We hire out spray painting cells to joinery and bodywork shops, and need a floor-mounted six-axis spray painting arm for them.
Each unit changes site about six times a year and is run by people who did not buy it, so it gets knocked, overrun and left dirty.

1. Volume: 300 arms a year.
2. Payload 13 kg, with its centre up to 100 mm ahead of the tool face and 50 mm off its axis. Reach 2,134 mm from shoulder to tool face.
3. Turn at least 290° about the foot. Main axes at least 90°/s, wrist axes at least 330°/s.
4. Return the tool face to the same place within 1 mm.
5. Paint and air hoses, in a bundle 40 mm across, must not hang where they can wipe the work near the gun.
6. Solvent vapour, zone 1, to the IEC 60079 series; IP65; 0 to 40 °C. Sites give 350 l/min of clean air.
7. Supply: 220 V three-phase, 6.38 kVA, from a separate cabinet. The arm's cables must unplug for transport.
8. Our floor plates are 800 mm square, with four M20 anchors on a 500 mm square. Nothing fixed to the floor may overhang them, plugged-in cables excepted.
9. Our gun adaptors have eight M5 screws on a 66 mm circle, with two 4 mm dowels on the same circle, midway between screws.
10. At most 430 kg, with threads for lifting brackets.
11. The arm must not drop when power is cut. Running into an end of travel at teaching speed (250 mm/s at the tool) must damage nothing that a fitter cannot replace on site with hand tools.
12. After a move, a fitter must be able to set every axis to zero without measuring instruments.
13. Cost aim: €15,000 an arm for parts and assembly, without the cabinet.

**Design reasoning**

**Getting 13 kg out to 2.1 m**

1. *Load cases.* The worst hold is the arm stretched level. The payload alone puts 13 × 9.81 × 2.23 ≈ 285 N m on the shoulder (J2). The arm's own weight brings that to nearly 1,400 N m by my estimate, so mass far from the shoulder is what costs.

2. *Lengths.* Upper arm and forearm are 1,000 mm each. The wrist adds 130 mm along the forearm and 100 mm across it, and the forearm lies 85 mm beside J1: √(2,130² + 100² + 85²) ≈ 2,134 mm.

3. *One arm on the turret's side.* A fork round the turret would need a second shoulder bearing and a wider casting. A spring balancer would relieve J2, but adds pivots to keep clean and maintain. A 3.6 kW motor does without it, at the price of little spare torque when stretched.

4. *Materials follow the lever.* Base and turret are ductile iron, since their weight does not load J2. Upper arm, elbow and forearm are A356-T6. The same upper arm casting in iron would weigh some 60 kg more and add about 60 × 9.81 × 0.45 ≈ 265 N m, which takes J2 past its rating.

**Hoses through a wrist that still turns**

5. *Hollow oblique wrist.* A compact in-line wrist is cheaper, but its hoses loop outside and wipe the panel. I set J5 at 60° to both neighbouring axes and keep a 50 mm bore through all three rings. Half a turn of J5 swings the tool 120° from the forearm; axes at 45° would give only 90°. Along the forearm the hoses lie in an open channel, so they can be changed without opening a sealed room.

6. *Wrist motors in the elbow.* Each 400 W motor with its gearhead weighs 2.45 kg. Moving three of them 0.9 m out would add 65 N m to J3's 400 and use up its 465. Steel tubes of 20 × 2 mm carry the drive instead. At J4's peak a shaft carries 115 × 17/83 ≈ 24 N m, about 70 MPa in its 12 mm journal.

7. *Teeth and play.* Three pinions drive ring gears on nested sleeves, and equal bevels with 60° pitch cones carry J5 and J6 round the bends. Eccentric bushes, 0.3 mm off centre, set the spur meshes; shims of 0.2 to 0.8 mm set the bevels. That costs bench time, but avoids holding every centre distance to hundredths. The pinions float 0.4 mm each way; the forearm outgrows its shafts by about 675 × 11×10⁻⁶ × 20 ≈ 0.15 mm at 40 °C.

8. *Wrist castings.* These are ductile iron, which grows with heat much as the bearings do and holds M3 and M4 threads well. I accept the weight.

**Torque at each axis**

| Axis | Needs, N m | Rated / peak, N m |
|---|---|---|
| J1 | 260 kg m² × 1.77 rad/s ÷ 0.3 s ≈ 1,530 to start | 890 / 2,600 |
| J2 | nearly 1,400 to hold, estimated | 1,470 / 3,600 |
| J3 | (13×1.23 + 16×1.03 + 14×0.6) × 9.81 ≈ 400 | 465 / 1,200 |
| J4 | 13 × 9.81 × 0.275 ≈ 35, plus the wrist | 55 / 115 |
| J5 | 13 × 9.81 × 0.174 ≈ 22, plus the knuckle | 48 / 100 |
| J6 | 13 × 9.81 × 0.05 ≈ 6 | 35 / 75 |

Link masses and inertia are estimates. The ratings are the lower of motor and reducer or gearhead.

9. *Main joints.* J1 to J3 use bought hollow cycloidal reducers with the motor beside the axis. A motor on the axis saves a gear pair but forces the cables outside. J1 and J2 share one reducer and gear set for cost: 106/21 × 33.62 = 169.7, or 106°/s at 3,000 rpm; J1 is rated at 101°/s. The reducers' own bearings carry the links; their tilting ratings must be confirmed with the supplier.

10. *Bolts through aluminium.* Twelve M12 bolts hold the J2 output. At about 50 kN each, a bare head would press on the arm with 450 MPa; a 30 mm hardened washer brings that to 90 MPa.

**Solvent vapour and cables**

11. *Purged arm.* Flameproof motors would be heavier at the elbow. I use ordinary servo motors in a pressurised room: 280 l/min enters the base, passes the cable tubes and all six motors, and leaves by a relief valve on the forearm. No wire crosses the wrist.

12. *Harness.* It runs through the reducers and is clipped on both sides of each main joint. At J1, 370 mm of free length takes 162.5°, or 440° a metre, against 500° for the encoder cable. Two lever-locked sockets and the air fittings sit on a plate behind the base.

**Surviving hire**

13. *Stops.* Six polyurethane buffers meet their lugs squarely, and each comes off with one screw. J1's is squeezed 2 mm at 164°, just beyond the 162.5° limit. The controller must keep full speed off them.

14. *Zero.* Every joint has a pair of gauge or pin holes.

15. *Foot.* The four holes suit the M20 anchors. With the arm out over a corner, J2's peak of 3,600 N m pulls one anchor with about 3,600 ÷ 0.707 ≈ 5,100 N.

**Making 300 a year**

- Large housings and domed covers: sand cast, then milled. Permanent moulds would cost more than 300 a year repay. Heavy places need chills or risers.
- Flat covers: laser cut. Gaskets: die cut foam.
- Rings, hubs, cable tubes and sleeves: turned, with bearing seats and seal tracks ground.
- Spur gears: hobbed and hardened. Bevel teeth: milled and induction hardened. Wrist flanks are ground outside.
- Hose liners: sintered nylon, for their tight bend.
- Bought: motors with brakes and encoders, reducers, gearheads, bearings, seals, couplings, sockets, valve.

**Assembly and service**

1. Fit reducers, cable tubes and motors to the turret; lower it onto the base and bolt J1 from below.
2. Bolt on the upper arm through its shoulder opening, then the elbow.
3. Insert each wrist motor with its gearhead and shaft from behind; slide the forearm over the shafts.
4. Build and shim the wrist on the bench. Fit it with six M5 screws, turning J4 by hand to reach two of them, and clamp three couplings through the forearm's window.
5. Pull in the harness with each joint at mid-travel, grease, close the covers, set zero.

A damaged wrist comes off as a unit by reversing step 4.

**Check against the brief**

- Volume, 300: the processes suit it; foundry capacity to be confirmed.
- Payload 13 kg: to be tested. By estimate every other axis holds it within its rating, but J2 has only about 5 % in hand when stretched, which on guessed masses shows nothing. Before release its load must be worked out from the model, and its motor's rating for the heat in the closed turret; if they don't match, J2 needs a stronger drive or a lighter arm.
- Reach: met, 2,134 mm.
- Turn about the foot: met, 325°.
- Speed: met for each axis alone, 101°/s at the slowest main axis and 368°/s at the slowest wrist axis. Missed when wrist axes turn together in one sense: J4 uses up speed of the J5 and J6 motors. All three at 330°/s would take 990 ÷ 545 × 3,000 ≈ 5,450 rpm from the J6 motor, which is rated for 3,000. At that speed J4 and J5 share 415°/s, and all three share 545°/s. Question to the buyer: is that enough for your work?
- Return within 1 mm: to be tested. Estimated wrist play of 2, 4 and 8 minutes of arc gives about 0.3 mm; at full reach each minute lost at J1 or J2 adds 0.6 mm, and at J3 0.3 mm. J1's share lies square to the other two, so one minute at each could make about 1.4 mm with the wrist's play added. The supplier must therefore state the reducers' lost motion, and closer ones be chosen if it is too much.
- Hoses: met for room, 50 mm bore for a 40 mm bundle. Their life through two 60° bends is to be tested. The clamps that must hold them in the forearm's channel aren't in the model yet, only ten threaded bosses.
- Zone 1: missed. The encoder batteries stay live without purge, so before release encoders that keep their count without a battery must replace them, at a higher price for each motor. Only 6 mm are free between the wrist motors and a cable bracket behind them, so the new encoders' length must be checked. The two sockets lie outside the purged room and open by hand, so before release they must become a type approved for zone 1 that cannot part while live; these may be bulkier, and though there are 58 mm to spare behind the levers and the battery door's place beside them, it must be checked that both fit on the plate. The model still has the encoders with batteries and the sockets that open by hand. With both changed, zone 1 is still to be tested and certified.
- IP65: to be tested and certified.
- Temperature: shaft growth met by calculation; the rest to be tested.
- Air: 280 of 350 l/min; purge to be tested.
- Supply: to be tested. The motors total 8.0 kW, so the work cycle must stay within 6.38 kVA: its draw is still to be calculated, and the drives capped if it is higher.
- Unplugging: met.
- Floor plate: met with the present sockets, 342 mm from centre to the rear levers against 400; to be checked again with those for zone 1.
- Gun adaptor: met, eight M5 threads and, midway between, two 4 mm dowel holes on a 66 mm circle.
- Mass: met, 385 kg, with eight M12 threads in the base for lifting brackets.
- Power cut: brakes hold by calculation; J2's gives 16 × 169.7 ≈ 2,700 N m against nearly 1,400, J3's 5 × 137.9 ≈ 690 against 400, and those of J4 to J6 73, 65 and 49 against 35, 22 and 6 plus the wrist. The sag while they close is to be measured.
- Overrun: replaceable buffers fitted at J1 to J3; impact to be tested. J4 to J6 have no hard stops and rely on the controller's limits; past these the hoses twist.
- Zero: met, with plain pins at J2 and J3 and a two-pin gauge for each of the other axes; these must be supplied with the arm.
- Cost: not costed; bought parts and castings must be priced first. Shared J1 and J2 reducers and gears, three equal wrist motors, sand castings and laser-cut covers serve it.

The forearm casting is the other weak spot: it needs many chills and has little feeding margin, so the foundry must prove it first.

design.py (build123d, millimetres) builds the pieces and their assembly, and ends with product, the parts list, where each made piece names the folder of its shop programs. Its other words: bodies: what moves as one, the first standing still; joins: how the copies of a body hold; joints: a tree, each at 0 in the pose drawn; after: joints that move first; couples: gears, screws, belts and cables; cables: drawn only; order: each copy with the way it comes from, and how far; show: about six seconds of the product at work; stands: false if it is held, hung or bolted down; mounted: what a wall, door or bench holds; yearly: how many are made in a year; spec: the ratings, loads, sizes and flows of such a product; drives: what moves each axis; tools: tool points with their payload; harnesses: wires and cables with their ends, holds and runs, cut to length; tolerances: datums, sizes and fits that matter, by piece. Part 1 of 4:

FILE: design.py
"""Six-axis spray painting robot with a hollow oblique wrist: 13 kg payload, 2,134 mm reach."""
import math
from functools import cache
from types import SimpleNamespace as Sizes

from build123d import *


def polar(radius, angle):
    return (radius * math.cos(math.radians(angle)), radius * math.sin(math.radians(angle)))


def circle_of(diameter, count, start=0.0):
    return [polar(diameter / 2, start + 360 * k / count) for k in range(count)]


def both_sides(points):
    """The points, then their mirror images about x = 0 in reverse, so that an outline closes."""
    return [*points, *((-x, y) for x, y in reversed(points) if x)]


def corners(width, height):
    return both_sides([(width / 2, -height / 2), (width / 2, height / 2)])


# ---- Axes and pose
J2_HEIGHT, UPPER_ARM, FOREARM = 460, 1000, 1000
FOREARM_SIDE = -85  # the forearm's plane lies beside J1
WRIST_ANGLE, WRIST_OFFSET, FLANGE_FACE = 60, 100, 72
WRIST_SPAN = WRIST_OFFSET / math.sin(math.radians(WRIST_ANGLE))
LEAN, RISE = 28.5, 39.5  # upper arm back from upright, forearm up from level

# ---- Shop standards
PITCH = {3: 0.5, 4: 0.7, 5: 0.8, 6: 1.0, 8: 1.25, 10: 1.5, 12: 1.75, 16: 2.0, 20: 2.5}
TAP_DRILL = {3: 2.5, 4: 3.3, 5: 4.2, 6: 5.0, 8: 6.8, 10: 8.5, 12: 10.2, 16: 14.0, 20: 17.5}
CLEAR = {3: 3.4, 4: 4.5, 5: 5.5, 6: 6.6, 8: 9, 10: 11, 12: 13.5}
CAP_HEAD = {3: (5.5, 2.5), 4: (7, 3), 5: (8.5, 4), 6: (10, 5), 8: (13, 6), 10: (16, 8), 12: (18, 10)}  # ISO 4762: head, key
DRILL_POINT, JIG_POINT = 140, 118  # carbide drills on the mill, twist drills in a jig
FIT, SLIP, TIGHT = 0.02, 0.07, 0.005  # off the radius of a spigot, and of one in a milled seat; on the radius of a bearing's journal
LEAD, SEAL_LEAD, BLEND = 0.5, 1.5, 4  # lead-in chamfers; radius at the root of a cast pad
EDGE, CAST_EDGE = 0.4, 1.5  # break on a cut edge that a hand meets; radius on a cast one
GASKET, GASKET_WIDTH, GASKET_GROOVE, REBATE = 3, 6, 8, 2  # closed-cell NBR foam, squeezed by a third in its rebate, inside the screws
FACE_RING, TUBE_RING = Sizes(cord=2, width=2.7, depth=1.6), Sizes(cord=1.5, width=2.1, depth=1.2, under=8)  # O-rings and their grooves
CARRIER_RING = Sizes(cord=2.5, width=3, depth=2, inset=5)  # seals a reducer's output face, outside its bolts
BACKLASH, SPUR_PLAY, BEVEL_PLAY = 0.08, 0.025, 0.06  # off each tooth: ahead of the reducers; in the wrist's spurs and bevels, before bushes and shims close them
NIP = 0.15  # a retainer stands this far off its face, so that its screws clamp the ring under it

# ---- Servo motors with brake and encoder; each socket is (mouth, way out, row of pins), power first
ENCODER_PLUG = (12.9, 6.9)
MOTOR_130 = Sizes(frame=130, pilot=110, boss=5, circle=145, screw=8, flange=12, shaft=22, shoulder=10, reach=46, key=(6, 28),
                  stator=165, rotor=72, brake=45, encoder=30, plugs=[(18.6, 12.4), ENCODER_PLUG],
                  sockets=[((0, 72, z), (-1, 0, 0), (0, 0, 1)) for z in (-150, -220)])
MOTOR_130_SHORT = Sizes(**vars(MOTOR_130) | dict(stator=110, sockets=[((x, -72, z), (0, 0, -1), (1, 0, 0)) for x, z in ((-24, -100), (0, -174))]))
MOTOR_80 = Sizes(frame=80, pilot=70, boss=3, circle=90, screw=6, flange=8, shaft=16, shoulder=9, reach=39, key=(5, 22),
                 stator=127, rotor=44, brake=32, encoder=22, plugs=[(13.8, 9.6), ENCODER_PLUG],
                 sockets=[((0, 47, z), (-1, 0, 0), (0, 0, 1)) for z in (-92, -118)])
MOTOR_60 = Sizes(frame=60, pilot=50, boss=3, circle=70, screw=4, flange=7, shaft=14, shoulder=4, reach=24, key=(5, 16),
                 stator=74, rotor=33, brake=26, encoder=17, plugs=[(13.8, 9.6), ENCODER_PLUG],
                 sockets=[((x, 37, -50), (0, 0, -1), (1, 0, 0)) for x in (9, -10)])
GEARHEAD = Sizes(body=50, length=45, adapter=27, pilot=32, boss=4, circle=42, shaft=12, shoulder=6, reach=26, ratio=10)

# ---- Main joints: hollow cycloidal reducers. z = 0 is the face that the case is bolted to, +z points to the output
BIG = Sizes(case=290, flange=26, pilot=245, sunk=14, body=60, face=68, carrier=200, case_circle=268, case_bolt=(12, 45),
            out_circle=165, out_count=12, out_bolt=(12, 45), washer=(13, 30, 6), web=22, dowel=10, tube=65, tube_bore=57, tube_flange=95, tube_circle=82,
            input=126, input_circle=112, ratio=33.62, module=2, teeth=106, pinion=21, width=18, hub=36, well=50,
            bearing=(80, 100, 10), seal=(65, 85, 10), lip=(290, 320, 12), back=62, motor=MOTOR_130, motor_screw=25, grease_at=90, land=216)
SMALL = Sizes(case=220, flange=18, pilot=182, sunk=10, body=45, face=52, carrier=140, case_circle=202, case_bolt=(8, 35),
              out_circle=112, out_count=8, out_bolt=(10, 45), washer=(10.5, 25, 4), web=23, dowel=10, tube=50, tube_bore=44, tube_flange=78, tube_circle=66,
              input=102, input_circle=90, ratio=32.54, module=1.5, teeth=89, pinion=21, width=14, hub=27, well=38,
              bearing=(60, 78, 10), seal=(50, 65, 8), lip=(220, 228, 6), back=51, motor=MOTOR_80, motor_screw=20, grease_at=140, land=150)
for joint in (BIG, SMALL):
    joint.offset = joint.module * (joint.teeth + joint.pinion) / 2
    joint.gear_top = -joint.sunk - 2
    joint.gear_low = joint.gear_top - joint.width
    joint.floor = joint.face + joint.web
    joint.case_holes = circle_of(joint.case_circle, 12, 15)
    joint.out_holes = circle_of(joint.out_circle, joint.out_count, 180 / joint.out_count)
    joint.dowel_hole = [(joint.out_circle / 2, 0)]
    joint.tube_holes = circle_of(joint.tube_circle, 4, 45)
    joint.grease_holes = [polar(joint.module * joint.teeth / 2 - 8, side * joint.grease_at) for side in (1, -1)]
    joint.gear_holes = circle_of(joint.input_circle, 6)  # the heads pass outside the bearing, which is on the gear by then
    joint.puller_holes = circle_of(joint.input + 14, 2, 90)
    joint.motor_holes = [(joint.offset + x, y) for x, y in circle_of(joint.motor.circle, 4, 45)]
RECESS, TUBE_FLANGE = 5, 4  # depth of a carrier's pilot, thickness of a cable tube's flange
TUBE_SHORT, TUBE_LINER = 3, 2  # a cable tube ends this far inside its boss; wall of its acetal liner
LINER_BARB = Sizes(height=0.4, play=0.3, land=0.3, nose=0.3)  # on a tube liner's leading end; it snaps out past the tube's mouth
BRACKET, BRACKET_WIDTH, BRACKET_PITCH = 3, 36, 20  # cable brackets
POST = Sizes(end=-64, face=-28, height=170, clip=160, aside=18)  # the harness twists freely from a bridge's clip to a post's
BRIDGE = Sizes(start=103, riser=128, end=168, height=48, clip=155)
CLIP = Sizes(bores=(18, 13, 13), wall=2.5, width=15, band=12, tab=2, aside=10)  # rubber-lined P-clips DIN 3016 at J1, J2 and J3
POST_HOLES = [(-56, y) for y in (-BRACKET_PITCH / 2, BRACKET_PITCH / 2)]
BRIDGE_HOLES = [(112, y) for y in (-BRACKET_PITCH / 2, BRACKET_PITCH / 2)]
BOND = (100, 45)  # earth screw on the bare bolt land of base and upper arm
GEAR_FLOAT = 0.6  # room behind a centre gear bearing's outer ring, which floats in its seat
SEAL_LEDGE = (3, 2)  # width and thickness of the shoulder behind a tube seal
DRAIN = Sizes(thread=10, pitch=1, plug=8, tapped=10)  # grease goes in on a reducer's motor side and leaves by a flush plug on its output side

# ---- Base
FOOT, FOOT_PAD, FOOT_TOP, FOOT_RELIEF, ANCHORS = 594, 120, 20, 6, 500
ANCHOR_HOLE, ANCHOR_SPOT = 22, (38, 1)  # for M20 anchors and their washers
CONE_LOW, CONE_HIGH, CONE_TOP, CONE_FLAT, NECK, NECK_TOP, BASE_WALL = 280, 204, 220, 219, 190, 247, 12
BOX_FACE, BOX_HALF, BOX_TOP, BOX_MOUTH, BOX_MIDDLE = -288, 110, 177, (176, 114), 97
SILL = BOX_HALF + 17  # half the straight edge under the box
BASE_PAD_FACE, BASE_PAD_HOLES = 240, both_sides([(75, 59), (75, 119)])
FLOOR_MOUTH, FLOOR_REBATE, FLOOR_COVER, FLOOR_SHEET, FLOOR_HOLES = 366, 380, 410, 2, circle_of(390, 8, 22.5)
PLATE, PLATE_SHEET, PLATE_HOLES = (210, 148), 15, [*corners(196, 134), (-20, 67), (-20, -67)]
SOCKETS, SOCKET_CUT, SOCKET_HOLES, SOCKET_BACK = [(32, -36.5), (32, 36.5)], (66, 36), corners(83, 32), 20  # heavy-duty housing size 10B, one lever
DOOR_AT, DOOR, DOOR_CUT, DOOR_HOLES, DOOR_SHEET = (-61, 0), (68, 128), (50, 94), corners(44, 116), 3
BOARD, BOARD_HOLES, BOARD_POST, BOARD_SHEET = (46, 90), corners(38, 82), 20, 1.6
CELLS, HOLDER_HOLES = [(-9.2, 31.5), (9.2, 31.5)], [(6, -2.75), (-6, -49.23)]  # plus poles and rivets of two AA holders
AIR_IN, AIR_SENSE = (54, 0), (28, 0)
AIR_THREAD, RELIEF_THREAD, AIR_BORE = (16, 1), (20, 1.5), 6
EARTH, EARTH_SPOT, EARTH_WASHER = (78, 0), (16, 0.5), (6.4, 11, 0.7)
J1_LUG, J1_MARK = Sizes(inner=182, outer=233, slant=16), Sizes(angle=168, size=6, base=236, turret=264)

# ---- Turret, about the crossing of J1 and J2
TURRET_SIDE, TURRET_FAR, TURRET_LOW, TURRET_TOP, TURRET_WAIST = -200, 215, -202, 197, -40
TURRET_HALF, TURRET_ROUND, TURRET_WALL, DOME_WALL, SKIRT = 208, 150, 10, 7, 198
SEAM_HEIGHT, BAND, BAND_LOW, BAND_HIGH = 45, 12, 14, 12
DOME_HOLES = both_sides([(0, -223), (198.5, -103), (212, 97), (139, 266)])
DOME_SPOT = (10, 1.5)  # spot face under each screw's head
HAUNCH, FEED_NECK = Sizes(leg=68, taper=0.075), Sizes(start=140, z=85, width=60, height=57)  # the ways from the risers to the reducers' bosses
MARK_RIB = Sizes(width=30, height=30, length=60)  # feeds the root of the J2 zero mark from the J2 boss
TURRET_PAD_FACE, TURRET_PAD_Y, TURRET_PAD_Z, PORT_Z, PORT_FLOOR = 222, 80, -111, -148, 170
STOP_FACE, STOP_DEPTH, STOP_STEM, STOP_HOLES, BUFFER = 209, 18, 22, [(-30, -198), (30, -198)], (18, 24, 16)
STOP_BUFFER_Z, SPACER = -223, Sizes(stem=9, collar=12, grip=2.5, length=3.5)
STOP_DOWEL, STOP_DOWELS, J2_MARK = (10, 24), both_sides([(13, STOP_HOLES[0][1])]), (0, 221)
J1_MOTOR_AT, J2_MOTOR_AT = 135, 45  # degrees round each axis

# ---- Upper arm, about J2, z along the arm
ARM_BACK, ARM_WIDEST, ARM_STEP, ARM_FACE, ARM_WALL = -258, -272, -325, (-369, -351), 10
ARM_HALF, ARM_CROWN, SHOULDER_HUB, ELBOW_HUB = (156, 116), (146, 95), 178, 119
J3_FACE = -195
SHOULDER_LID = Sizes(radius=123, low=0, high=100, face=-390, mouth=104)
ELBOW_LID = Sizes(radius=85, low=UPPER_ARM - 103, high=UPPER_ARM, face=-364, mouth=73)
SHOULDER_LID.holes = both_sides([(x, z + lift) for angles, lift in (((-60, 0), SHOULDER_LID.low), ((0, 60), SHOULDER_LID.high))
                                 for x, z in (polar(SHOULDER_LID.radius, a) for a in angles)])
ELBOW_LID.holes = both_sides([(0, ELBOW_LID.low - ELBOW_LID.radius), (ELBOW_LID.radius, ELBOW_LID.low),
                              (ELBOW_LID.radius, ELBOW_LID.high), (0, ELBOW_LID.high + ELBOW_LID.radius)])
LID_SHEET = 4
J3_MARK = Sizes(hole=ELBOW_HUB + 11, back=210, face=236)
LID_RIB = Sizes(z=30, width=26)  # two ribs feed the shoulder lid's rim from the hub's web
ARM_PADS, ARM_PAD_PITCH = [(287, -386), (741, -375)], 90  # along the arm, face
ARM_PLUGS, ARM_PLUG_Y = [(145.5, 284), (125.5, 787)], -297  # seat, along the arm
# Each buffer's face lies square to the lug that it meets: its seat is set back from a radius at this slant
ARM_STOPS = [Sizes(axis=0, turn=0, y=-216, radius=207, slant=20, back=43, lug=(-45, 24)),
             Sizes(axis=UPPER_ARM, turn=180, y=-194, radius=138, slant=18, back=BUFFER[2], lug=(-15, 22))]

# ---- Elbow and forearm, about J3 on the forearm's axis, z along the forearm
ELBOW_OUTLINE = [(58, -142), (110, -85), (126, -6), (126, 124)]
ELBOW_SIDE, ELBOW_FAR, ELBOW_NOSE, ELBOW_WALL, ELBOW_SLANT = -92, 122, 236, 13, 25
HOOD_OUTLINE = [(58, -156), (110, -93), (126, -6), (126, 152), (48, 224)]
HOOD_ARCH = Sizes(radius=720, centre=(-509, -160), slant=42)
HOOD_HOLES, HOOD_WALL, HOOD_RIM, HOOD_GRIP, HOOD_GROOVE = both_sides([(85.5, -114.5), (119, 58), (42, 215)]), 6, 12, 21, 10
HOOD_SPOT = (14, 1.5)  # spot face in the floor of each screw's groove
MOTOR_PLATE, MOTOR_PLATE_Z, MOTOR_PLATE_T, MOTOR_PLATE_HOLES = 168, 195, 10, [polar(74, a) for a in (56, 126, 215, 270, 325)]
AIR_WAY, AIR_WAYS = 18, [(-22, -38), polar(50, 56)]  # purge air passes the motor plate
ROOT, ROOT_T, ROOT_HOLES = 97, 13.5, [*(polar(101, a) for a in (68, 90, 112)), *(polar(90, a) for a in (193, 231, 255, 285, 309, 347))]
ROOT_EAR = both_sides([(51, 75), (43, 100), (0, 109)])  # carries the three far screws clear of the beam
ROOT_SEAT, ROOT_WASHER, ROOT_SPOT = ELBOW_NOSE + 14, (6.4, 13, 2), (40, 4)  # a disc cutter faces a cast pad under each washer from the rim
ROOT_PAD, EAR_BEVEL = ROOT_SEAT + 1.5, (25, 2.5)  # top of the pads and the ear as cast; slope and height of the ear's chamfer
ROOT_SPOTS = [tuple(value * (1 + 13 / math.hypot(*hole)) for value in hole) for hole in ROOT_HOLES]
BEAM, BEAM_FLAT, CHANNEL, BEAM_WALL, BEAM_ROOM = (93.5, 85), -5, 30, 7, 79.5
CUP, CUP_BACK, CUP_FLOOR, CUP_STEP, CUP_RIM, CUP_BORE, CUP_FACE = 86, 862, 869, 916, 90, 78, 932
ROOT_DOWEL, CUP_DOWEL = polar(90, 165), (-84, 0)
BOSSES, BOSS_FACE = [(x, 429 + 70 * k) for x in (-57.5, 57.5) for k in range(5)], -16
WINDOW_PAD, WINDOW_Z, CUP_PLUG, CUP_LOBE = 90, 803, (93, 903), Sizes(circle=100, start=885, height=2.5)
RELIEF_AT = (-30, -47)  # beside the window
REAR_ROOM, FRONT_ROOM, CAP_ROOM = (38, 249), (40, 760, 822), Sizes(middle=17, end=8.2, depth=8.5)  # milled, cast and milled clear of couplings and bush caps
WINDOW, WINDOW_HOLES, WINDOW_COVER, WINDOW_SHEET = (92, 30, 8), corners(80, 50), (116, 60), 3  # opens on the wrist's couplings

# ---- Wrist, about the crossing of J4 and J5
WRIST_BORE, SPUR, BEVEL = 50, 1.25, 2.25  # clear bore, modules
J5_BEVEL, J6_BEVEL = Sizes(teeth=46, width=9), Sizes(teeth=34, width=8)
BEVEL_TIP, BEVEL_ROOT = 0.9, 1.1  # in modules
TRAINS = {4: Sizes(pinion=17, ring=83, angle=90, low=-90, width=11, clock=-45, cap=0, key=0),
          5: Sizes(pinion=18, ring=78, angle=22, low=-102, width=10, clock=-45, cap=-45, key=10),
          6: Sizes(pinion=20, ring=66, angle=158, low=-113, width=9, clock=45, cap=39, key=-10)}
BUSH, BUSH_LENGTH, BUSH_COLLAR, ECCENTRIC, BUSH_SLOT = 24, 64, (28, 3), 0.3, (4, 2)
THRUST, END_FLOAT, CAP_SHEET, CAP_HOLES = 1, 0.4, 4, circle_of(38, 2)  # the float lets the forearm grow with heat
for train in TRAINS.values():
    train.at = polar(SPUR * (train.pinion + train.ring) / 2, train.angle)
    train.bush_at = tuple(a + b for a, b in zip(train.at, polar(ECCENTRIC, train.angle + 90)))
    train.bush_top = train.low - 1 - THRUST - END_FLOAT
    train.bush_low = train.bush_top - BUSH_LENGTH
    train.phase = train.angle + 180 + (180 + train.angle * train.ring) / train.pinion
    train.holes = [(train.at[0] + x, train.at[1] + y) for x, y in circle_of(GEARHEAD.circle, 4, 45)]
COUPLING = Sizes(outside=29, length=45, slit=1.5, offset=9.5, seat=4, screws=(-16.5, -5.5, 5.5, 16.5))
SHAFT_TUBE, STUB, PINION_TAIL, PINION_STEP = (20, 2), Sizes(journal=24, collar=6, plug=10, vent=4), -207, -184
SHAFT_START, SHAFT_STOP = MOTOR_PLATE_Z + GEARHEAD.shoulder + 0.5 + COUPLING.length / 2, FOREARM + PINION_TAIL - 1
SHAFT_LENGTH = SHAFT_STOP - SHAFT_START - 2 * (STUB.journal + STUB.collar)
POT_BACK, J4_HUB_BACK, J4_BEARING_Z, J5_BEARING_Z, J6_BEARING_Z = -130, -69, -64, 49, 36.5
J4_BEARING, J5_BEARING, J6_BEARING = (140, 156, 8), (100, 116, 8), (70, 86, 8)
SLEEVE_BEARING, INNER_BEARING, PINION_BEARING, TAIL_BEARING = (80, 96, 8), (60, 78, 10), (14, 20, 12), (14, 20, 14)
BUSH_BORE = PINION_BEARING[1] - 0.04  # fine bored; the drawn cups take their size and hold from it
PINION_CLIP = (13.4, 17.6, 1)  # circlip DIN 471 14 x 1 in its groove
REGISTER = 1.5  # each joint bearing stands this far out of its seat and centres its black ring
J4_FACE, J5_FACE, J6_FACE = J4_BEARING_Z + J4_BEARING[2], J5_BEARING_Z + J5_BEARING[2] - REGISTER, J6_BEARING_Z + J6_BEARING[2] - REGISTER
J4_RING_TOP, J5_RING_TOP, J6_RING_TOP = -46, 73, 56.5
J4_SEAL, J5_SEAL, J6_SEAL, TAIL_SEAL, J5_SEAL_Z = (150, 160, 6), (105, 115, 6), (75, 85, 6), (58, 72, 7), 59.5
LINER, LINER_SPIGOT, LINER_BEND, LINER_END, LINER_SEAL, LINER_BUSH = 54, 52, -20, -27, (54, 59, 3), 56
GUIDE, GUIDE_LENGTH, GUIDE_COLLAR = 58, 8, (62, 1.5)
COLLAR_TAPER = (CUP_FLOOR - 20, CUP_FLOOR - 3)  # the channel's wall thickens only just behind the guide's bore
SLEEVE_Z, SLEEVE_END, IDLER_Z, IDLER_APEX, BEVEL_SCREW_Z = -62, -66, (51, 68.5), round(WRIST_SPAN, 1), 66
J5_RING, J5_HUB, J5_HUB_FACE, KNUCKLE_FLANGE, J6_RING, FLANGE = 71.5, 61, 74, 9, 50, 41
J4_RING_HOLES, J4_HUB_HOLES, SLEEVE_HOLES = circle_of(169, 6, 30), circle_of(126, 8, 22.5), circle_of(70, 8)
J5_RING_HOLES, BEVEL_HOLES, J6_RING_HOLES = circle_of(133, 6, 45), circle_of(89, 8, 22.5), circle_of(93, 6, 30)
KEEPER_HOLES, KEEPER_Z = circle_of(169, 3), -63.5  # three screws from behind keep the wrist together off the arm
KNUCKLE_HOLES = [polar(57, a) for a in range(-115, 116, 23)]
TOOL_HOLES, TOOL_DOWELS = circle_of(66, 8, 22.5), circle_of(66, 2)
SHIM = 0.5  # nominal: a shim of 0.2 to 0.8 sets each bevel's place on its axis, and nut or screws follow it
PILOT_SHORT = 0.4  # the J5 bevel's pilot ends this far short of the idler's bearing, so that its back clamps the J5 bearing
BEVEL_FRONT, BEVEL_BACK, GEAR_HUB = -21, -27.5, 38
J4_NECK, J4_GEAR_BOSS, J4_PIN_Z, J4_HUB_TOP = (43.5, 46.5), 49.7, -74, -48
PINION_SCREW, GEAR_PIN = (5, 5), (4, 6)
SLEEVE_TOP, SLEEVE_BORE, SLEEVE_WEB, SLEEVE_PIN, SLEEVE_PINS = SLEEVE_Z + SLEEVE_BEARING[2], 32, 9, (4, 16), circle_of(71, 4, 22.5)
RETAINER = Sizes(bore=45.3, rim=54.5, low=J4_HUB_TOP + SHIM, top=-43.5, holes=circle_of(103, 8))  # clamps the sleeve bearing's outer ring on its shim
CORE_KEY, CORE_KEY_Z, IDLER_KEY_Z, CORE_SPACER = (5, 12), -109, 44, (60.2, 63)
PRELOAD = Sizes(gauge=100, short=0.02)  # newtons that take up a bearing pair's end play on the gauge; its spacer is so much shorter than the gap
CORE_NUT = Sizes(thread=60, pitch=1, outside=70, height=5, seat=-116, span=(-121.5, -116))  # seat and span: on the sleeve that carries it
IDLER_NUT = Sizes(thread=55, pitch=1, outside=58.8, height=5.5, seat=-82, span=(-87.5, -81))
NUT_SLOT, RING_LIP, RING_HUB, RING_KEYWAY = (4, 1.5), 2, 35.5, Sizes(top=33.7, corner=1.6)
FLANGE_STEP, FLANGE_SCREW_Z, FLANGE_PIN = J6_BEARING_Z + 1, 60.5, (3, 10)
FLANGE_PINS, FLANGE_HOLES = circle_of(63, 2), [hole for k, hole in enumerate(circle_of(63, 8)) if k % 4]
# At zero a two-pin gauge enters a hole on each side of a joint: angle, then radius and height on the black ring and on what turns in it
WRIST_MARKS = {4: (105, (CUP_RIM, -52), (76, -41)), 5: (80, (J5_RING, 68), (J5_HUB + 1, 78.5)), 6: (120, (J6_RING, 50), (FLANGE, 64.5))}
WRIST_PLUG, KNUCKLE_PLUG, WRIST_PILOT, KNUCKLE_PILOT = (5, 2, 72), (0, WRIST_SPAN, 52.5), 55, 51

TURRET = Pos(0, 0, J2_HEIGHT)
ARM = TURRET * Rot(0, -LEAN, 0)
ELBOW = ARM * Pos(0, FOREARM_SIDE, UPPER_ARM) * Rot(0, LEAN + 90 - RISE, 0)
AXIS_4 = ELBOW * Pos(0, 0, FOREARM)
BEND = Rot(0, WRIST_ANGLE, 0)
UNBEND = Pos(0, 0, WRIST_SPAN) * Rot(0, -WRIST_ANGLE, 0)
AXIS_5 = AXIS_4 * BEND
AXIS_6 = AXIS_5 * UNBEND
FLIP, OUTWARD = Rot(180, 0, 0), Rot(90, 0, 0)
# Seats, each in the coordinates of its piece
J1_SEAT = Pos(0, 0, TURRET_LOW) * Rot(0, 0, J1_MOTOR_AT) * FLIP
J2_SEAT = Pos(0, TURRET_SIDE, 0) * OUTWARD * Rot(0, 0, J2_MOTOR_AT)
J3_SEAT = Pos(0, J3_FACE - FOREARM_SIDE, 0) * OUTWARD * Rot(0, 0, -90)
J1_OUT = Pos(0, 0, J2_HEIGHT + TURRET_LOW) * Rot(0, 0, 180) * FLIP
J2_OUT = Pos(0, TURRET_SIDE, 0) * OUTWARD * Rot(0, 0, 90)
J3_OUT = Pos(0, J3_FACE, UPPER_ARM) * OUTWARD * Rot(0, 0, -90)
BOX_SEAT = Plane((BOX_FACE, 0, BOX_MIDDLE), (0, -1, 0), (-1, 0, 0)).location
FLOOR_SEAT = Pos(0, 0, FOOT_RELIEF) * FLIP
DOME_SEAT = Pos(0, 0, SEAM_HEIGHT) * Rot(-45, 0, 0)
HOOD_SEAT = Pos(0, 9, 0) * Rot(-90 - ELBOW_SLANT, 0, 0) * Rot(0, 0, 180)
WINDOW_SEAT = Pos(0, WINDOW_PAD, WINDOW_Z) * Rot(-90, 0, 0)
POST_SEAT = Pos(POST.aside, 0) * Rot(0, 0, -90)  # on the back of a gear chamber
POST_CLIP, BRIDGE_CLIP = Pos(POST.face, CLIP.aside, POST.clip) * Rot(0, 90, 0), Pos(BRIDGE.clip, CLIP.aside, BRIDGE.height)
FRONT, HOME = Plane.YZ.location, Location()


# ---- Features
def lift(z):
    return Pos(0, 0, z)


def broken(profile):
    """The corners of a turned profile; a third number chamfers that corner."""
    points = []
    for before, here, after in zip(profile[-1:] + profile, profile, profile[1:] + profile[:1]):
        if len(here) == 2:
            points.append(here)
            continue
        for other in (before, after):
            part = here[2] / math.dist(here[:2], other[:2])
            points.append((here[0] + (other[0] - here[0]) * part, here[1] + (other[1] - here[1]) * part))
    return points


def polygon(points, radius=0):
    with BuildSketch() as sketch:
        with BuildLine():
            Polyline(*points, close=True)
        make_face()
        if radius:
            fillet(sketch.vertices(), radius)
    return sketch.face()


def rounded(width, height, radius, at=(0, 0)):
    with BuildSketch() as sketch:
        with Locations(at):
            RectangleRounded(width, height, radius)
    return sketch.face()


def oblong(a, b, radius, radius_b=None):
    """Two circles and the tangents between them."""
    radius_b = radius_b or radius
    way = math.degrees(math.atan2(b[1] - a[1], b[0] - a[0]))
    side = math.degrees(math.acos((radius - radius_b) / math.dist(a, b)))
    near = [Vector(a) + Vector(polar(radius, way + turn)) for turn in (side, 180, -side)]
    far = [Vector(b) + Vector(polar(radius_b, way + turn)) for turn in (-side, 0, side)]
    with BuildSketch() as sketch:
        with BuildLine():
            ThreePointArc(*near)
            Line(near[2], far[0])
            ThreePointArc(*far)
            Line(far[2], near[0])
        make_face()
    return sketch.face()


def inset(face, wall):
    with BuildSketch() as sketch:
        add(face)
        if wall:
            offset(amount=-wall, kind=Kind.INTERSECTION)
    return sketch.face()


def disc(diameter, at=(0, 0)):
    with BuildSketch() as sketch:
        with Locations(at):
            Circle(diameter / 2)
    return sketch.face()


def turned(profile, at=HOME, mode=Mode.ADD):
    """Revolves (radius, z) corners about the z axis of a frame."""
    revolve(at * OUTWARD * polygon(broken(profile)), Axis(at.position, Plane(at).z_dir), mode=mode)


def raised(face, start, end, at=HOME, draft=0, mode=Mode.ADD):
    """Extrudes a sketch from one height of a frame to another."""
    sketch = face if (face.normal_at().Z > 0) == (end > start) else -face
    extrude(at * lift(start) * sketch, abs(end - start), taper=draft, mode=mode)


def sunk(face, start, end, at=HOME, draft=0):
    raised(face, start, end, at, draft, Mode.SUBTRACT)


def bored(profile, at, points=((0, 0),)):
    """Cuts a hole of this (radius, z) wall at each point of a frame."""
    tool = Solid.revolve(OUTWARD * polygon(broken([(0, profile[0][1]), *profile, *([(0, profile[-1][1])] if profile[-1][0] else [])])), 360, Axis.Z)
    add([at * Pos(*point) * tool for point in points], mode=Mode.SUBTRACT)


def drill_tip(diameter, depth, point=DRILL_POINT):
    return [(diameter / 2, -depth), (0, -depth - diameter / 2 / math.tan(math.radians(point / 2)))]


def drilled(at, points, diameter, depth, blind=False):
    bored([(diameter / 2, 0), *drill_tip(diameter, depth)[:1 + blind]], at, points)


def tapped(at, points, size, depth):
    """Blind threads, drilled three pitches deeper."""
    core = TAP_DRILL[size]
    bored([(size / 2, 0), (size / 2, -depth), (core / 2, -depth), *drill_tip(core, depth + 3 * PITCH[size])], at, points)


def countersunk(at, points, diameter):
    """Breaks the mouths of holes that stay open."""
    bored([(diameter / 2 + EDGE, 0), (diameter / 2 - EDGE, -2 * EDGE)], at, points)


def pad_threads(at, points, size, depth):
    tapped(at, points, size, depth)
    countersunk(at, points, size)


def radial(radius, angle, z):
    """A frame on a cylinder, with z pointing outward."""
    return Rot(0, 0, angle) * Pos(radius, 0, z) * Rot(0, 90, 0)


def wrist_mark(axis, turning):
    angle, *places = WRIST_MARKS[axis]
    return radial(places[turning][0], angle, places[turning][1])


def j1_mark(turning):
    return radial(SKIRT + 8, J1_MARK.angle, J1_MARK.turret - J2_HEIGHT) if turning else radial(NECK + 1, J1_MARK.angle, J1_MARK.base)


def marked(at, size=3, depth=3):
    """A hole for the gauge that sets an axis to zero."""
    bored([(size / 2, 0), *drill_tip(size, depth, JIG_POINT)], at)


def drain_port(n):
    """The mouth of a main joint's grease outlet, and the length of its drilling: through the J1 stop lug, under the shoulder hub, behind the elbow hub."""
    return ((radial(J1_LUG.outer - 0.5, 180, 200), 88), (J2_OUT * radial(SHOULDER_HUB - 1, 150, 40), 22), (J3_OUT * radial(ELBOW_HUB - 0.3, -90, 32), 12))[n - 1]


def drained(n):
    (mouth, length), thread, core = drain_port(n), DRAIN.thread / 2, (DRAIN.thread - DRAIN.pitch) / 2
    bored([(thread, 1), (thread, -DRAIN.tapped), (core, -DRAIN.tapped), *drill_tip(2 * core, length, JIG_POINT)], mouth)


def edges_where(shape, test):
    """The edges whose ends and middle all pass a test."""
    return [edge for edge in shape.edges() if all(test(edge @ t) for t in (0, 0.5, 1))]


def near(a, b):
    return abs(a - b) < 0.01


def lands(shape, at):
    """The large faces of a piece that lie in a frame's z = 0 and look along its z axis."""
    plane = Plane(at)
    faces = [face for face in shape.faces().filter_by(GeomType.PLANE) if face.normal_at().dot(plane.z_dir) > 0.9999 and near(plane.to_local_coords(face.center()).Z, 0)]
    return [face for face in faces if 2 * face.area > max(other.area for other in faces)]


def edges_broken(shape, *frames):
    """Chamfers the outline of the machined face in each frame."""
    for frame in frames:
        chamfer([edge for face in lands(shape, frame) for edge in face.outer_wire().edges()], EDGE)


def ring_recess(pilot):
    """The mouth of a pilot bore, with room for an O-ring under the flange."""
    return [(pilot + FACE_RING.width, 0), (pilot + FACE_RING.width, -FACE_RING.depth), (pilot, -FACE_RING.depth, 0.3)]


def case_seat(size, at):
    """Pilot, gear chamber, bearing and seal seats, and the motor's seat behind them."""
    pilot, chamber, seat, seal = size.pilot / 2, size.module * size.teeth / 2 + 5, size.bearing[1] / 2, size.seal[1] / 2
    low, ledge = size.gear_low, SEAL_LEDGE[1] - size.back
    floor = low - 12 - GEAR_FLOAT
    bored([*ring_recess(pilot), (pilot, -size.sunk - 0.5), (chamber, -size.sunk - 0.5), (chamber, low - 4), (seat, low - 4, LEAD),
           (seat, floor), (seat - 3, floor), (seat - 3, low - 14), (seal, low - 14, LEAD), (seal, ledge), (seal - SEAL_LEDGE[0], ledge),
           (seal - SEAL_LEDGE[0], -size.back)], at)
    back, motor = at * lift(-size.back) * FLIP, size.motor
    bored([*ring_recess(motor.pilot / 2), (motor.pilot / 2, -motor.boss - 1), (size.well / 2, -motor.boss - 1),
           (size.well / 2, size.sunk - 1 - size.back)], back, [(size.offset, 0)])
    tapped(at, size.case_holes, size.case_bolt[0], size.case_bolt[1] - size.flange + 3)
    tapped(back, size.motor_holes, motor.screw, size.motor_screw - motor.flange + 2)
    tapped(back * POST_SEAT, POST_HOLES, 5, 12)
    drilled(back, size.grease_holes, 8, size.back + low - 3)


def dowel_slot(size):
    """The pilot centres a carrier; its dowel only clocks it."""
    return oblong(*((size.out_circle / 2 + end, 0) for end in (-1, 1)), size.dowel / 2 + SLIP)


def carrier_groove(size):
    """The middle diameter of the O-ring under a reducer's output face."""
    return size.carrier - 2 * CARRIER_RING.inset + CARRIER_RING.cord


def carrier_seat(size, at, mouth):
    """Pilot, O-ring groove, bolt holes and dowel slot for a reducer's output, and the seat of the outer lip seal."""
    pilot, hole, lip = size.carrier / 2, size.tube_flange / 2 + 1.5, size.lip[1] / 2
    bored([(pilot + 1, size.face - RECESS), (pilot, size.face - RECESS + 1), (pilot, size.face), (hole, size.face), (hole, size.floor)], at)
    bored([(lip + LEAD, mouth), (lip, mouth + LEAD), (lip, mouth + size.lip[2])], at)
    sunk(flat(disc(carrier_groove(size) + CARRIER_RING.width), [disc(carrier_groove(size) - CARRIER_RING.width)]), size.face, size.face + CARRIER_RING.depth, at)
    drilled(at * lift(size.floor), size.out_holes, CLEAR[size.out_bolt[0]], size.web)
    sunk(dowel_slot(size), size.face, size.floor, at)
    tapped(at * lift(size.floor), BRIDGE_HOLES, 5, 12)


def drive_boss(size, at):
    """Takes the boss round a gear chamber, with its motor pad, out of a casting's room."""
    rim, wall, step = size.case / 2 + 3, size.module * size.teeth / 2 + 15, size.flange - size.case_bolt[1] - 14
    turned([(0, 10), (rim, 10), (rim, step, 4), (wall + 2, step, 6), (wall, -size.back, 3), (0, -size.back)], at, Mode.SUBTRACT)
    sunk(rounded(size.motor.frame + 4, size.motor.frame + 4, 14, (size.offset, 0)), 10, -size.back, at)


# ---- Base
def j1_lug():
    """Its flanks lie square to the turret's buffers where these meet it."""
    slant, reach = math.radians(J1_LUG.slant), STOP_STEM + BUFFER[2] - 2
    return polygon([(-x, y) for y, x in both_sides([(x * math.tan(slant) - reach / math.cos(slant), x) for x in (J1_LUG.inner, J1_LUG.outer)])], 3)


@cache
def base_skin():
    half, ear = FOOT / 2, FOOT / 2 - FOOT_PAD
    with BuildPart() as skin:
        turned([(0, FOOT_TOP), (CONE_LOW, FOOT_TOP), (CONE_HIGH, CONE_TOP), (NECK + 1, CONE_TOP), (NECK, NECK_TOP), (0, NECK_TOP)], Rot(0, 0, 180))
        fillet(edges_where(skin, lambda p: near(p.Z, CONE_TOP)), 5)
        for side in (1, -1):
            split(bisect_by=Plane((0, side * CONE_FLAT, FOOT_TOP), z_dir=(0, side, 0.04)), keep=Keep.BOTTOM)
        fillet(skin.edges().filter_by(lambda edge: edge.geom_type not in (GeomType.LINE, GeomType.CIRCLE)), 20)
        raised(polygon(both_sides([(BOX_HALF + 2, FOOT_TOP), (BOX_HALF - 1, BOX_TOP)])), BOX_FACE, -150, FRONT)
        with BuildSketch(Plane.XY.offset(FOOT_RELIEF)) as plate:
            with BuildLine():
                for side in (1, -1):
                    FilletPolyline((half, side * ear), (half, side * half), (ear, side * half), radius=16)
                    ThreePointArc((ear, side * half), (0, side * (CONE_FLAT + 9)), (-ear, side * half))
                    FilletPolyline((-ear, side * half), (-half, side * half), (-half, side * (ear - 10)), (BOX_FACE, side * (BOX_HALF + 20)), (BOX_FACE, 0), radius=16)
                ThreePointArc((half, ear), (CONE_LOW + 9, 0), (half, -ear))
            make_face()
        extrude(amount=FOOT_TOP - FOOT_RELIEF, dir=(0, 0, 1))
        fillet([edge for edge in edges_where(skin, lambda p: near(p.Z, FOOT_TOP) and abs(p.Y) < CONE_FLAT + 1 and p.X < CONE_LOW + 1) if edge.center().X > BOX_FACE + 1], 6)
        rim = edges_where(skin, lambda p: p.Z > FOOT_TOP - 0.01 and plate.sketch_local.face().outer_wire().distance_to((p.X, p.Y, 0)) < 0.01)
        fillet([*rim, *edges_where(skin, lambda p: near(p.Z, BOX_TOP) and near(abs(p.Y), BOX_HALF - 1))], CAST_EDGE)
        with BuildSketch():
            add(plate.sketch_local)
            Rectangle(2 * ear, 2 * FOOT, mode=Mode.SUBTRACT)
            Rectangle(2 * FOOT, 2 * ear, mode=Mode.SUBTRACT)
        extrude(amount=FOOT_RELIEF, dir=(0, 0, 1))
        for turn in (0, 180):  # pads for lifting brackets
            for low, high in (BASE_PAD_HOLES[:2], BASE_PAD_HOLES[2:]):
                raised(oblong(low, high, 17), CONE_FLAT - 12, BASE_PAD_FACE, Rot(0, 0, turn) * OUTWARD, 7)
                fillet(skin.edges(Select.NEW), BLEND)
        raised(j1_lug(), BOX_TOP - 5, NECK_TOP - 1, draft=1.5)  # J1 stop lug
    return skin.part


@cache
def base_room():
    deck, slope = J1_OUT.position.Z - BIG.floor, (CONE_LOW - CONE_HIGH) / (CONE_TOP - FOOT_TOP)
    wall, ceiling, well = CONE_LOW - BASE_WALL - 1, CONE_TOP - 16, BIG.case / 2 + 7
    with BuildPart() as room:
        turned([(0, FOOT_TOP), (wall, FOOT_TOP, 6), (wall - slope * (ceiling - FOOT_TOP), ceiling, 6), (well + 15, ceiling, 6), (well + 13, deck, 5), (0, deck)], Rot(0, 0, 180))
        for side in (1, -1):
            split(bisect_by=Plane((0, side * (CONE_FLAT - BASE_WALL), FOOT_TOP), z_dir=(0, side, 0.04)), keep=Keep.BOTTOM)
        raised(disc(FLOOR_MOUTH), 0, FOOT_TOP)
        raised(rounded(*BOX_MOUTH, 8), 8, -30, BOX_SEAT)
        raised(rounded(BOX_MOUTH[0] + 18, BOX_MOUTH[1] + 20, 8), -20, -125, BOX_SEAT)
        turned([(0, 0), (well, 0), (well, BIG.face - RECESS, 5), (0, BIG.face - RECESS)], J1_OUT)
        raised(disc(BIG.tube_flange - 5), BIG.face - RECESS, BIG.floor, J1_OUT)
        sunk(rounded(28, 22, 6), 0, well + 5 - J1_LUG.outer, drain_port(1)[0])  # leaves a web for the grease outlet
    return room.part


def floor_rebate(grow=0):
    return disc(FLOOR_REBATE + 2 * grow)


def make_base():
    hole, seat, depth = ANCHOR_HOLE / 2, ANCHOR_SPOT[0] / 2, ANCHOR_SPOT[1]
    with BuildPart() as part:
        add(base_skin())
        add(base_room(), mode=Mode.SUBTRACT)
        edges_broken(part, FLIP, lift(NECK_TOP))
        sunk(polygon([(-EDGE, -EDGE), (2 * EDGE, -EDGE), (-EDGE, 2 * EDGE)]), -SILL, SILL, OUTWARD * Pos(BOX_FACE, FOOT_RELIEF))
        carrier_seat(BIG, J1_OUT, J1_OUT.position.Z - NECK_TOP)
        tapped(J1_OUT * lift(BIG.floor), [BOND], 6, 12)
        marked(j1_mark(False), J1_MARK.size, 10)
        drained(1)
        bored([(seat + EDGE, 0), (seat, -EDGE), (seat, -depth), (hole, -depth, EDGE), (hole, -FOOT_TOP)], lift(FOOT_TOP), corners(ANCHORS, ANCHORS))
        countersunk(FLIP, corners(ANCHORS, ANCHORS), ANCHOR_HOLE)
        for turn in (0, 180):
            pad_threads(Rot(0, 0, turn) * OUTWARD * lift(BASE_PAD_FACE), BASE_PAD_HOLES, 12, 18)
        tapped(BOX_SEAT, PLATE_HOLES, 5, 11.5)
        tapped(FLOOR_SEAT, FLOOR_HOLES, 5, 9.2)
        sunk(floor_rebate(), 0, -REBATE, FLOOR_SEAT)
    return part.part


# ---- Turret and its domed cover
@cache
def turret_body(grow):
    """The rounded body that turret and dome share, grown or shrunk; it runs past the side face and the foot."""
    lean, far, near_end = math.tan(math.radians(1.5)), TURRET_FAR + grow, TURRET_SIDE - 60
    plan = polygon(both_sides([(TURRET_HALF + grow - lean * y, y) for y in (near_end, far)]))
    with BuildPart() as body:
        raised(plan, TURRET_WAIST, TURRET_TOP + grow)
        fillet([edge for edge in body.edges() if edge.center().Y > near_end + 1 and edge.center().Z > TURRET_WAIST + 1], TURRET_ROUND + grow)
        extrude(body.faces().sort_by(Axis.Z)[0], TURRET_WAIST - TURRET_LOW + 30, taper=4)
    return body.part


def seam_outline(grow=0):
    return DOME_SEAT.inverse() * section(turret_body(grow), Plane(DOME_SEAT), mode=Mode.PRIVATE).face()

@cache
def turret_skin():
    with BuildPart() as skin:
        add(turret_body(0))
        split(bisect_by=Plane.XY.offset(TURRET_LOW))
        split(bisect_by=Plane.XZ.offset(-TURRET_SIDE - 2), keep=Keep.BOTTOM)
        with BuildSketch(Plane.XZ.offset(-TURRET_SIDE)):  # the rear lower corner is rounded off
            with Locations((-TURRET_HALF + 24, TURRET_LOW + 22)):
                Rectangle(80, 80)
            with Locations((-TURRET_HALF + 64, TURRET_LOW + 62)):
                Circle(63, mode=Mode.SUBTRACT)
        rear_corner = extrude(amount=-400, mode=Mode.PRIVATE)
        fillet(edges_where(skin, lambda p: near(p.Y, TURRET_SIDE + 2) or near(p.Z, TURRET_LOW)), 17)
        add(rear_corner, mode=Mode.SUBTRACT)
        raised(seam_outline(BAND), -BAND_LOW, 0, DOME_SEAT)
        split(bisect_by=Plane(DOME_SEAT), keep=Keep.BOTTOM)
        turned([(BIG.case / 2 + 6, TURRET_LOW - 8), (SKIRT - 8, TURRET_LOW - 8, 3), (SKIRT - 8, TURRET_LOW + 30), (BIG.case / 2 + 6, TURRET_LOW + 30)])
        raised(disc(2 * SHOULDER_HUB - 6), -8, 0, J2_SEAT)
        for turn in (0, 180):  # pads for hose brackets
            for y in (-TURRET_PAD_Y, TURRET_PAD_Y):
                raised(oblong((y, TURRET_PAD_Z - 30), (y, TURRET_PAD_Z + 30), 17), TURRET_HALF - 18, TURRET_PAD_FACE, Rot(0, 0, turn) * FRONT, 7)
                fillet(skin.edges(Select.NEW), BLEND)
        for angle in (-57, -123):  # J2 stop lugs
            raised(rounded(48, 62, 6, (ARM_STOPS[0].radius, 0)), -TURRET_SIDE - 16, -TURRET_SIDE - 2, OUTWARD * Rot(0, 0, angle))
            raised(rounded(42, 56, 3, (ARM_STOPS[0].radius, 0)), -TURRET_SIDE - 16, -TURRET_SIDE + 28, OUTWARD * Rot(0, 0, angle), 2)
            fillet(skin.edges(Select.NEW), 3)
        raised(rounded(22, 18, 2, (0, TURRET_SIDE + 12)), TURRET_TOP - 14, TURRET_TOP + 32, draft=2)  # J2 zero mark
        raised(rounded(84, 20, 3, (0, STOP_HOLES[0][1] - 1)), SKIRT - 30, STOP_FACE, FRONT)
        turned([(0, PORT_FLOOR), (36, PORT_FLOOR, 2), (39, TURRET_HALF), (0, TURRET_HALF)], FRONT * Pos(0, PORT_Z), Mode.SUBTRACT)
    return skin.part


@cache
def turret_room():
    with BuildPart() as room:
        add(turret_body(-TURRET_WALL))
        split(bisect_by=Plane.XY.offset(TURRET_LOW + 16))
        split(bisect_by=Plane.XZ.offset(-TURRET_SIDE - 18), keep=Keep.BOTTOM)
        split(bisect_by=Plane((-TURRET_HALF + 62, 0, TURRET_LOW + 16), z_dir=(1, 0, 1)))
        split(bisect_by=Plane((0, TURRET_SIDE + 18, TURRET_LOW + 16 + HAUNCH.leg), z_dir=(-HAUNCH.taper, 1, 1)))  # a haunch between floor and side, thicker toward the front
        for seat in (J1_SEAT, J2_SEAT):
            drive_boss(BIG, seat)
        sunk(rounded(2 * FEED_NECK.height, FEED_NECK.width, 2 * BLEND, (TURRET_SIDE, FEED_NECK.z)), FEED_NECK.start, TURRET_HALF, FRONT)  # joins the J2 motor's pad to the front wall
        sunk(rounded(MARK_RIB.width, 2 * MARK_RIB.height, BLEND, (0, TURRET_SIDE)), TURRET_TOP - MARK_RIB.length, TURRET_TOP)
        turned([(0, 112), (7.5, 112), (12, PORT_FLOOR - 14), (47, PORT_FLOOR - 12, 4), (49, TURRET_HALF), (0, TURRET_HALF)], FRONT * Pos(0, PORT_Z), Mode.SUBTRACT)
        split(bisect_by=Plane(DOME_SEAT).offset(10), keep=Keep.BOTTOM)
    return room.part.solids().sort_by(SortBy.VOLUME)[-1]


def make_turret():
    with BuildPart() as part:
        add(turret_skin())
        add(turret_room(), mode=Mode.SUBTRACT)
        for seat in (J1_SEAT, J2_SEAT):
            case_seat(BIG, seat)
        edges_broken(part, J2_SEAT, DOME_SEAT)
        sunk(seam_outline(), 0, -REBATE, DOME_SEAT)
        tapped(DOME_SEAT, DOME_HOLES, 5, 9.2)
        for turn in (0, 180):
            pads = Rot(0, 0, turn) * FRONT * lift(TURRET_PAD_FACE)
            pad_threads(pads, both_sides([(TURRET_PAD_Y, TURRET_PAD_Z)]), 10, 15)
            pad_threads(pads, both_sides([(TURRET_PAD_Y, TURRET_PAD_Z - 30), (TURRET_PAD_Y, TURRET_PAD_Z + 30)]), 6, 12)
        tapped(FRONT * lift(STOP_FACE), STOP_HOLES, 8, 18)
        bored([(STOP_DOWEL[0] / 2, 0), *drill_tip(STOP_DOWEL[0], 14, JIG_POINT)], FRONT * lift(STOP_FACE), STOP_DOWELS)
        marked(j1_mark(True), J1_MARK.size, 20)
        drilled(OUTWARD * lift(-TURRET_SIDE), [J2_MARK], J1_MARK.size, 24)
        bored([(4, 0), (4, -10), (3.4, -10), *drill_tip(6.8, 70)], FRONT * lift(PORT_FLOOR), [(0, PORT_Z)])  # J1 grease port
        drilled(lift(TURRET_LOW - BIG.gear_low + 4) * FLIP, [(PORT_FLOOR - 66, 0)], 5, 17, blind=True)
    return part.part


@cache
def dome_skin():
    with BuildPart() as part:
        add(turret_body(0))
        split(bisect_by=Plane(DOME_SEAT))
        loft([DOME_SEAT * seam_outline(BAND), DOME_SEAT * lift(BAND_HIGH) * seam_outline(BAND - 0.3)], ruled=True)
        for x in (-80, 80):  # prying lugs
            raised(disc(22, (x, DOME_HOLES[0][1] - 2)), 0, BAND_HIGH + 2, DOME_SEAT, 5)
    return part.part


def make_turret_dome():
    with BuildPart() as part:
        add(DOME_SEAT.inverse() * dome_skin())
        add(DOME_SEAT.inverse() * turret_body(-DOME_WALL), mode=Mode.SUBTRACT)
        drilled(lift(BAND_HIGH), DOME_HOLES, CLEAR[5], BAND_HIGH)
        drilled(lift(BAND_HIGH), DOME_HOLES, *DOME_SPOT)
    return part.part


# ---- Upper arm
def arm_plan(halves, wall=0):
    return oblong((0, 0), (0, UPPER_ARM), halves[0] - wall, halves[1] - wall)


def arm_face(wall=0):
    return Plane((0, ARM_FACE[0] + wall, 0), z_dir=(0, UPPER_ARM, ARM_FACE[0] - ARM_FACE[1]))


def lid_outline(lid, grow):
    with BuildSketch() as sketch:
        add(oblong((0, lid.low), (0, lid.high), lid.radius + grow))
        with Locations(*lid.holes):
            Circle(7 + grow / 2)
    return sketch.face()


def lid_rebate(lid, grow=0):
    return oblong((0, lid.low), (0, lid.high), lid.radius - 5.5 + grow)


def buffer_seat(stop, side):
    """A frame on one flank of a stop lug, with z toward the buffer."""
    spoke = Pos(0, stop.y, stop.axis) * Rot(0, stop.turn + side * stop.slant, 0)
    return spoke * Plane((-side * stop.back, 0, stop.radius), (0, side, 0), (side, 0, 0)).location


def beside_seat(stop, side, off, *along):
    """Points of the arm's plan, so far off a buffer's seat and outward along it."""
    return [(at.X, at.Z) for at in ((buffer_seat(stop, side) * Pos(0, outward, off)).position for outward in along)]


@cache
def arm_crown():
    with BuildPart() as crown:
        raised(arm_plan(ARM_CROWN), -ARM_WIDEST + 10, -ARM_FACE[0] + 10, OUTWARD, 6)
        split(bisect_by=arm_face())
        fillet(crown.faces().sort_by(Axis.Y)[0].edges(), 15)
    return crown.part


@cache
def arm_skin():
    with BuildSketch() as plan:
        add(arm_plan(ARM_HALF))
        Circle(SHOULDER_HUB)
        fillet([v for v in plan.vertices() if 20 < v.Y < SHOULDER_HUB], 160)
    with BuildSketch() as slope:  # the step falls away toward the shoulder
        with BuildLine():
            FilletPolyline((ARM_STEP + 29, -300), (ARM_STEP + 29, -40), (ARM_STEP, 150), (ARM_STEP, 1300), radius=600)
            Polyline((ARM_STEP, 1300), (-450, 1300), (-450, -300), (ARM_STEP + 29, -300))
        make_face()
    with BuildPart() as skin:
        raised(plan.face(), -ARM_WIDEST, -ARM_STEP + 5, OUTWARD, 2)
        sunk(slope.face(), -250, 250, FRONT)
        fillet(edges_where(skin, lambda p: p.Y < ARM_STEP + 30 and plan.face().outer_wire().distance_to((p.X, p.Z, 0)) < 4), 11)
        raised(plan.face(), -ARM_WIDEST, -ARM_BACK, OUTWARD, 2)
        fillet(edges_where(skin, lambda p: near(p.Y, ARM_BACK)), 8)
        add(arm_crown())
        fillet([edge for edge in skin.edges(Select.NEW) if edge.center().Y < ARM_WIDEST - 15], 6)
        turned([(0, 2), (SHOULDER_HUB - 2, 2), (SHOULDER_HUB - 0.6, 67), (0, 67)], J2_OUT)
        turned([(0, 2), (ELBOW_HUB - 1, 2), (ELBOW_HUB + 0.4, J3_FACE - ARM_WIDEST), (ELBOW_HUB - 8, 112), (0, 112)], J3_OUT)
        for lid in (SHOULDER_LID, ELBOW_LID):
            raised(oblong((0, lid.low), (0, lid.high), lid.radius + 2), -ARM_STEP + 5, -lid.face, OUTWARD, 1.5)
            fillet(skin.edges(Select.NEW), 3)
            for hole in lid.holes:
                raised(disc(18, hole), -ARM_STEP + 5, -lid.face, OUTWARD, 1.5)
        for z, face in ARM_PADS:
            raised(oblong((-ARM_PAD_PITCH / 2, z), (ARM_PAD_PITCH / 2, z), 18), -face - 26, -face, OUTWARD, 12)
            fillet(skin.edges(Select.NEW), BLEND)
        for x, z in ARM_PLUGS:
            raised(disc(25, (ARM_PLUG_Y, z)), x - 5, x, FRONT, 15)
        for stop in ARM_STOPS:  # stop lugs
            lug = polygon(beside_seat(stop, 1, 3, *stop.lug) + beside_seat(stop, -1, 3, *stop.lug[::-1]), 2)
            raised(lug, -ARM_BACK + 2, -stop.y - 10, OUTWARD, 1)
        raised(rounded(38, 24, 2, (0, UPPER_ARM - ELBOW_HUB)), -ARM_BACK + 2, -J3_FACE + 12, OUTWARD, 1)  # joins the J3 lug to its hub
        raised(rounded(30, 26, 2, (ELBOW_HUB + 7, UPPER_ARM)), J3_MARK.back, J3_MARK.face, OUTWARD)  # J3 zero mark
    return skin.part


@cache
def arm_room():
    back, taper = -ARM_BACK + ARM_WALL, (ARM_HALF[0] - ARM_HALF[1]) / UPPER_ARM
    with BuildPart() as room:
        raised(arm_plan(ARM_CROWN, ARM_WALL), back, -ARM_FACE[0] + 10, OUTWARD, 6)
        split(bisect_by=arm_face(ARM_WALL))
        fillet(room.faces().sort_by(Axis.Y)[0].edges(), 6)
        raised(polygon(both_sides([(ARM_HALF[0] - ARM_WALL - 1 - taper * z, z) for z in (185, UPPER_ARM - 125)]), 20), back, -ARM_STEP - ARM_WALL - 1, OUTWARD, 2)
        for lid in (SHOULDER_LID, ELBOW_LID):
            raised(oblong((0, lid.low), (0, lid.high), lid.mouth), -ARM_STEP, -lid.face + 10, OUTWARD)
        sunk(disc(2 * SHOULDER_HUB - 6), 0, BIG.floor, J2_OUT)
        for middle in both_sides([(SHOULDER_LID.mouth + 1 + LID_RIB.width, LID_RIB.z)]):
            sunk(rounded(2 * LID_RIB.width, LID_RIB.width, 2 * BLEND, middle), back, -SHOULDER_LID.face, OUTWARD)
        sunk(oblong((0, 0), (30, 0), ELBOW_HUB - 6), 0, SMALL.floor, J3_OUT)
    return room.part


def hub_well(size):
    """The cast room round a reducer, as a turned profile."""
    wall, floor = size.lip[1] / 2 - 2.5, size.face - RECESS
    return [(0, 0), (wall, 0), (wall, size.flange + 16), (wall - 6, floor, 4), (0, floor)]


def buffer_cut(stop, side):
    """The ends of the 10 mm cut that faces a stop lug for its buffer."""
    return beside_seat(stop, side, 5, stop.lug[1] + 6, -BUFFER[1] / 2 - 1)


def j2_mark():
    """With the arm upright, a pin goes through the turret's tab into the stop lug."""
    return OUTWARD * Pos(*J2_MARK, -ARM_STOPS[0].y - 10) * FLIP


def make_upper_arm():
    with BuildPart() as part:
        add(arm_skin())
        add(arm_room(), mode=Mode.SUBTRACT)
        for size, seat in ((BIG, J2_OUT), (SMALL, J3_OUT)):
            turned(hub_well(size), seat, Mode.SUBTRACT)
            carrier_seat(size, seat, 2)
        sunk(disc(SMALL.case + 5), 2, SMALL.flange + 4, J3_OUT)  # the reducer's case turns close to this wall
        for lid in (SHOULDER_LID, ELBOW_LID):
            sunk(lid_rebate(lid), -lid.face, -lid.face - REBATE, OUTWARD)
            tapped(OUTWARD * lift(-lid.face), lid.holes, 6, 13.5)
        for z, face in ARM_PADS:
            pad_threads(OUTWARD * lift(-face), both_sides([(ARM_PAD_PITCH / 2, z)]), 8, 16)
        for x, z in ARM_PLUGS:  # test ports of the purged room
            drilled(FRONT * lift(x), [(ARM_PLUG_Y, z)], 12, 16)
        for stop in ARM_STOPS:
            for side in (1, -1):
                sunk(oblong(*buffer_cut(stop, side), 5), -stop.y - 12, -stop.y + 11, OUTWARD)
                tapped(buffer_seat(stop, side), [(0, 0)], 5, 10)
        tapped(J2_OUT * lift(BIG.floor), [BOND], 6, 12)
        marked(j2_mark(), J1_MARK.size, 10)
        for n in (2, 3):
            drained(n)
        drilled(OUTWARD * lift(J3_MARK.face), [(J3_MARK.hole, UPPER_ARM)], 8, J3_MARK.face - J3_MARK.back)
        countersunk(OUTWARD * lift(J3_MARK.face), [(J3_MARK.hole, UPPER_ARM)], 8)
    return part.part


# ---- Elbow housing and its hood
def elbow_body(wall):
    """A faceted box that runs out to the round nose."""
    half, start = ELBOW_OUTLINE[-1]
    plan = inset(polygon(both_sides([*ELBOW_OUTLINE[:-1], (half, start + wall)])), wall)
    low, high = ELBOW_SIDE + 0.7 * wall, ELBOW_FAR - 0.7 * wall
    square = [(x, y, start) for x, y in both_sides([(half - wall, 72), (half - wall, low)])]
    with BuildLine() as arched:
        FilletPolyline(*square, radius=2 * BLEND)
        ThreePointArc(square[-1], (0, high - 1, start), square[0])
    turns = (45, -38, -52, -128, -142, -225, -315)  # one arc of the nose for each edge of that section
    with BuildLine() as nose:
        for a, b in zip(turns, turns[1:]):
            ThreePointArc(*((*polar(ROOT - wall, angle), ELBOW_NOSE) for angle in (a, (a + b) / 2, b)))
    with BuildPart() as body:
        raised(plan, -high, -low, OUTWARD)
        fillet([edge for edge in edges_where(body, lambda p: near(p.Y, low)) if edge.center().Z < start - 1], 2 * BLEND)
        loft([Face(arched.wire()), Face(nose.wire())], ruled=True)
    return body.part


@cache
def elbow_skin():
    with BuildPart() as skin:
        add(elbow_body(0))
        raised(polygon(ROOT_EAR), MOTOR_PLATE_Z - 20, ELBOW_NOSE)
        split(bisect_by=Plane(HOOD_SEAT), keep=Keep.BOTTOM)
        raised(polygon(both_sides([(HOOD_OUTLINE[-2][0], 100), *HOOD_OUTLINE[-2:]])), -8, 0, HOOD_SEAT)
        turned([(0, 0), (ELBOW_HUB - 2, 0), (ELBOW_HUB - 1, -24), (0, -24)], J3_SEAT)
        lug = [polygon(both_sides([(half, ELBOW_HUB + 3), (half + 8, end)])) for half, end in ((24, 184), (23, 151))]
        loft([OUTWARD * lift(88) * lug[0], OUTWARD * lift(121) * lug[1]], ruled=True)  # J3 stop lug
    return skin.part


@cache
def elbow_room():
    with BuildPart() as room:
        add(elbow_body(ELBOW_WALL))
        split(bisect_by=Plane.XY.offset(MOTOR_PLATE_Z - 16), keep=Keep.BOTTOM)
        drive_boss(SMALL, J3_SEAT)
        for train in TRAINS.values():
            raised(disc(GEARHEAD.body + 4, train.at), MOTOR_PLATE_Z - 50, MOTOR_PLATE_Z + 2)
        raised(disc(AIR_WAY + 4, AIR_WAYS[1]), MOTOR_PLATE_Z - 50, MOTOR_PLATE_Z + 2)
        for hole in HOOD_HOLES:
            turned([(0, -26), (HOOD_RIM, -14), (HOOD_RIM, 10), (0, 10)], HOOD_SEAT * Pos(*hole), Mode.SUBTRACT)
        split(bisect_by=Plane(HOOD_SEAT).offset(8), keep=Keep.BOTTOM)
    return room.part.solids().sort_by(SortBy.VOLUME)[-1]


def hood_rebate(grow=0):
    """The gasket's way round the seam, on the inner side of each screw."""
    corner = HOOD_GROOVE + 1
    with BuildSketch() as sketch:
        add(inset(polygon(both_sides(HOOD_OUTLINE)), 4 + corner))
        with Locations(*HOOD_HOLES):
            Circle(5.5 + corner, mode=Mode.SUBTRACT)
        offset(amount=corner + grow)
    return sketch.face()
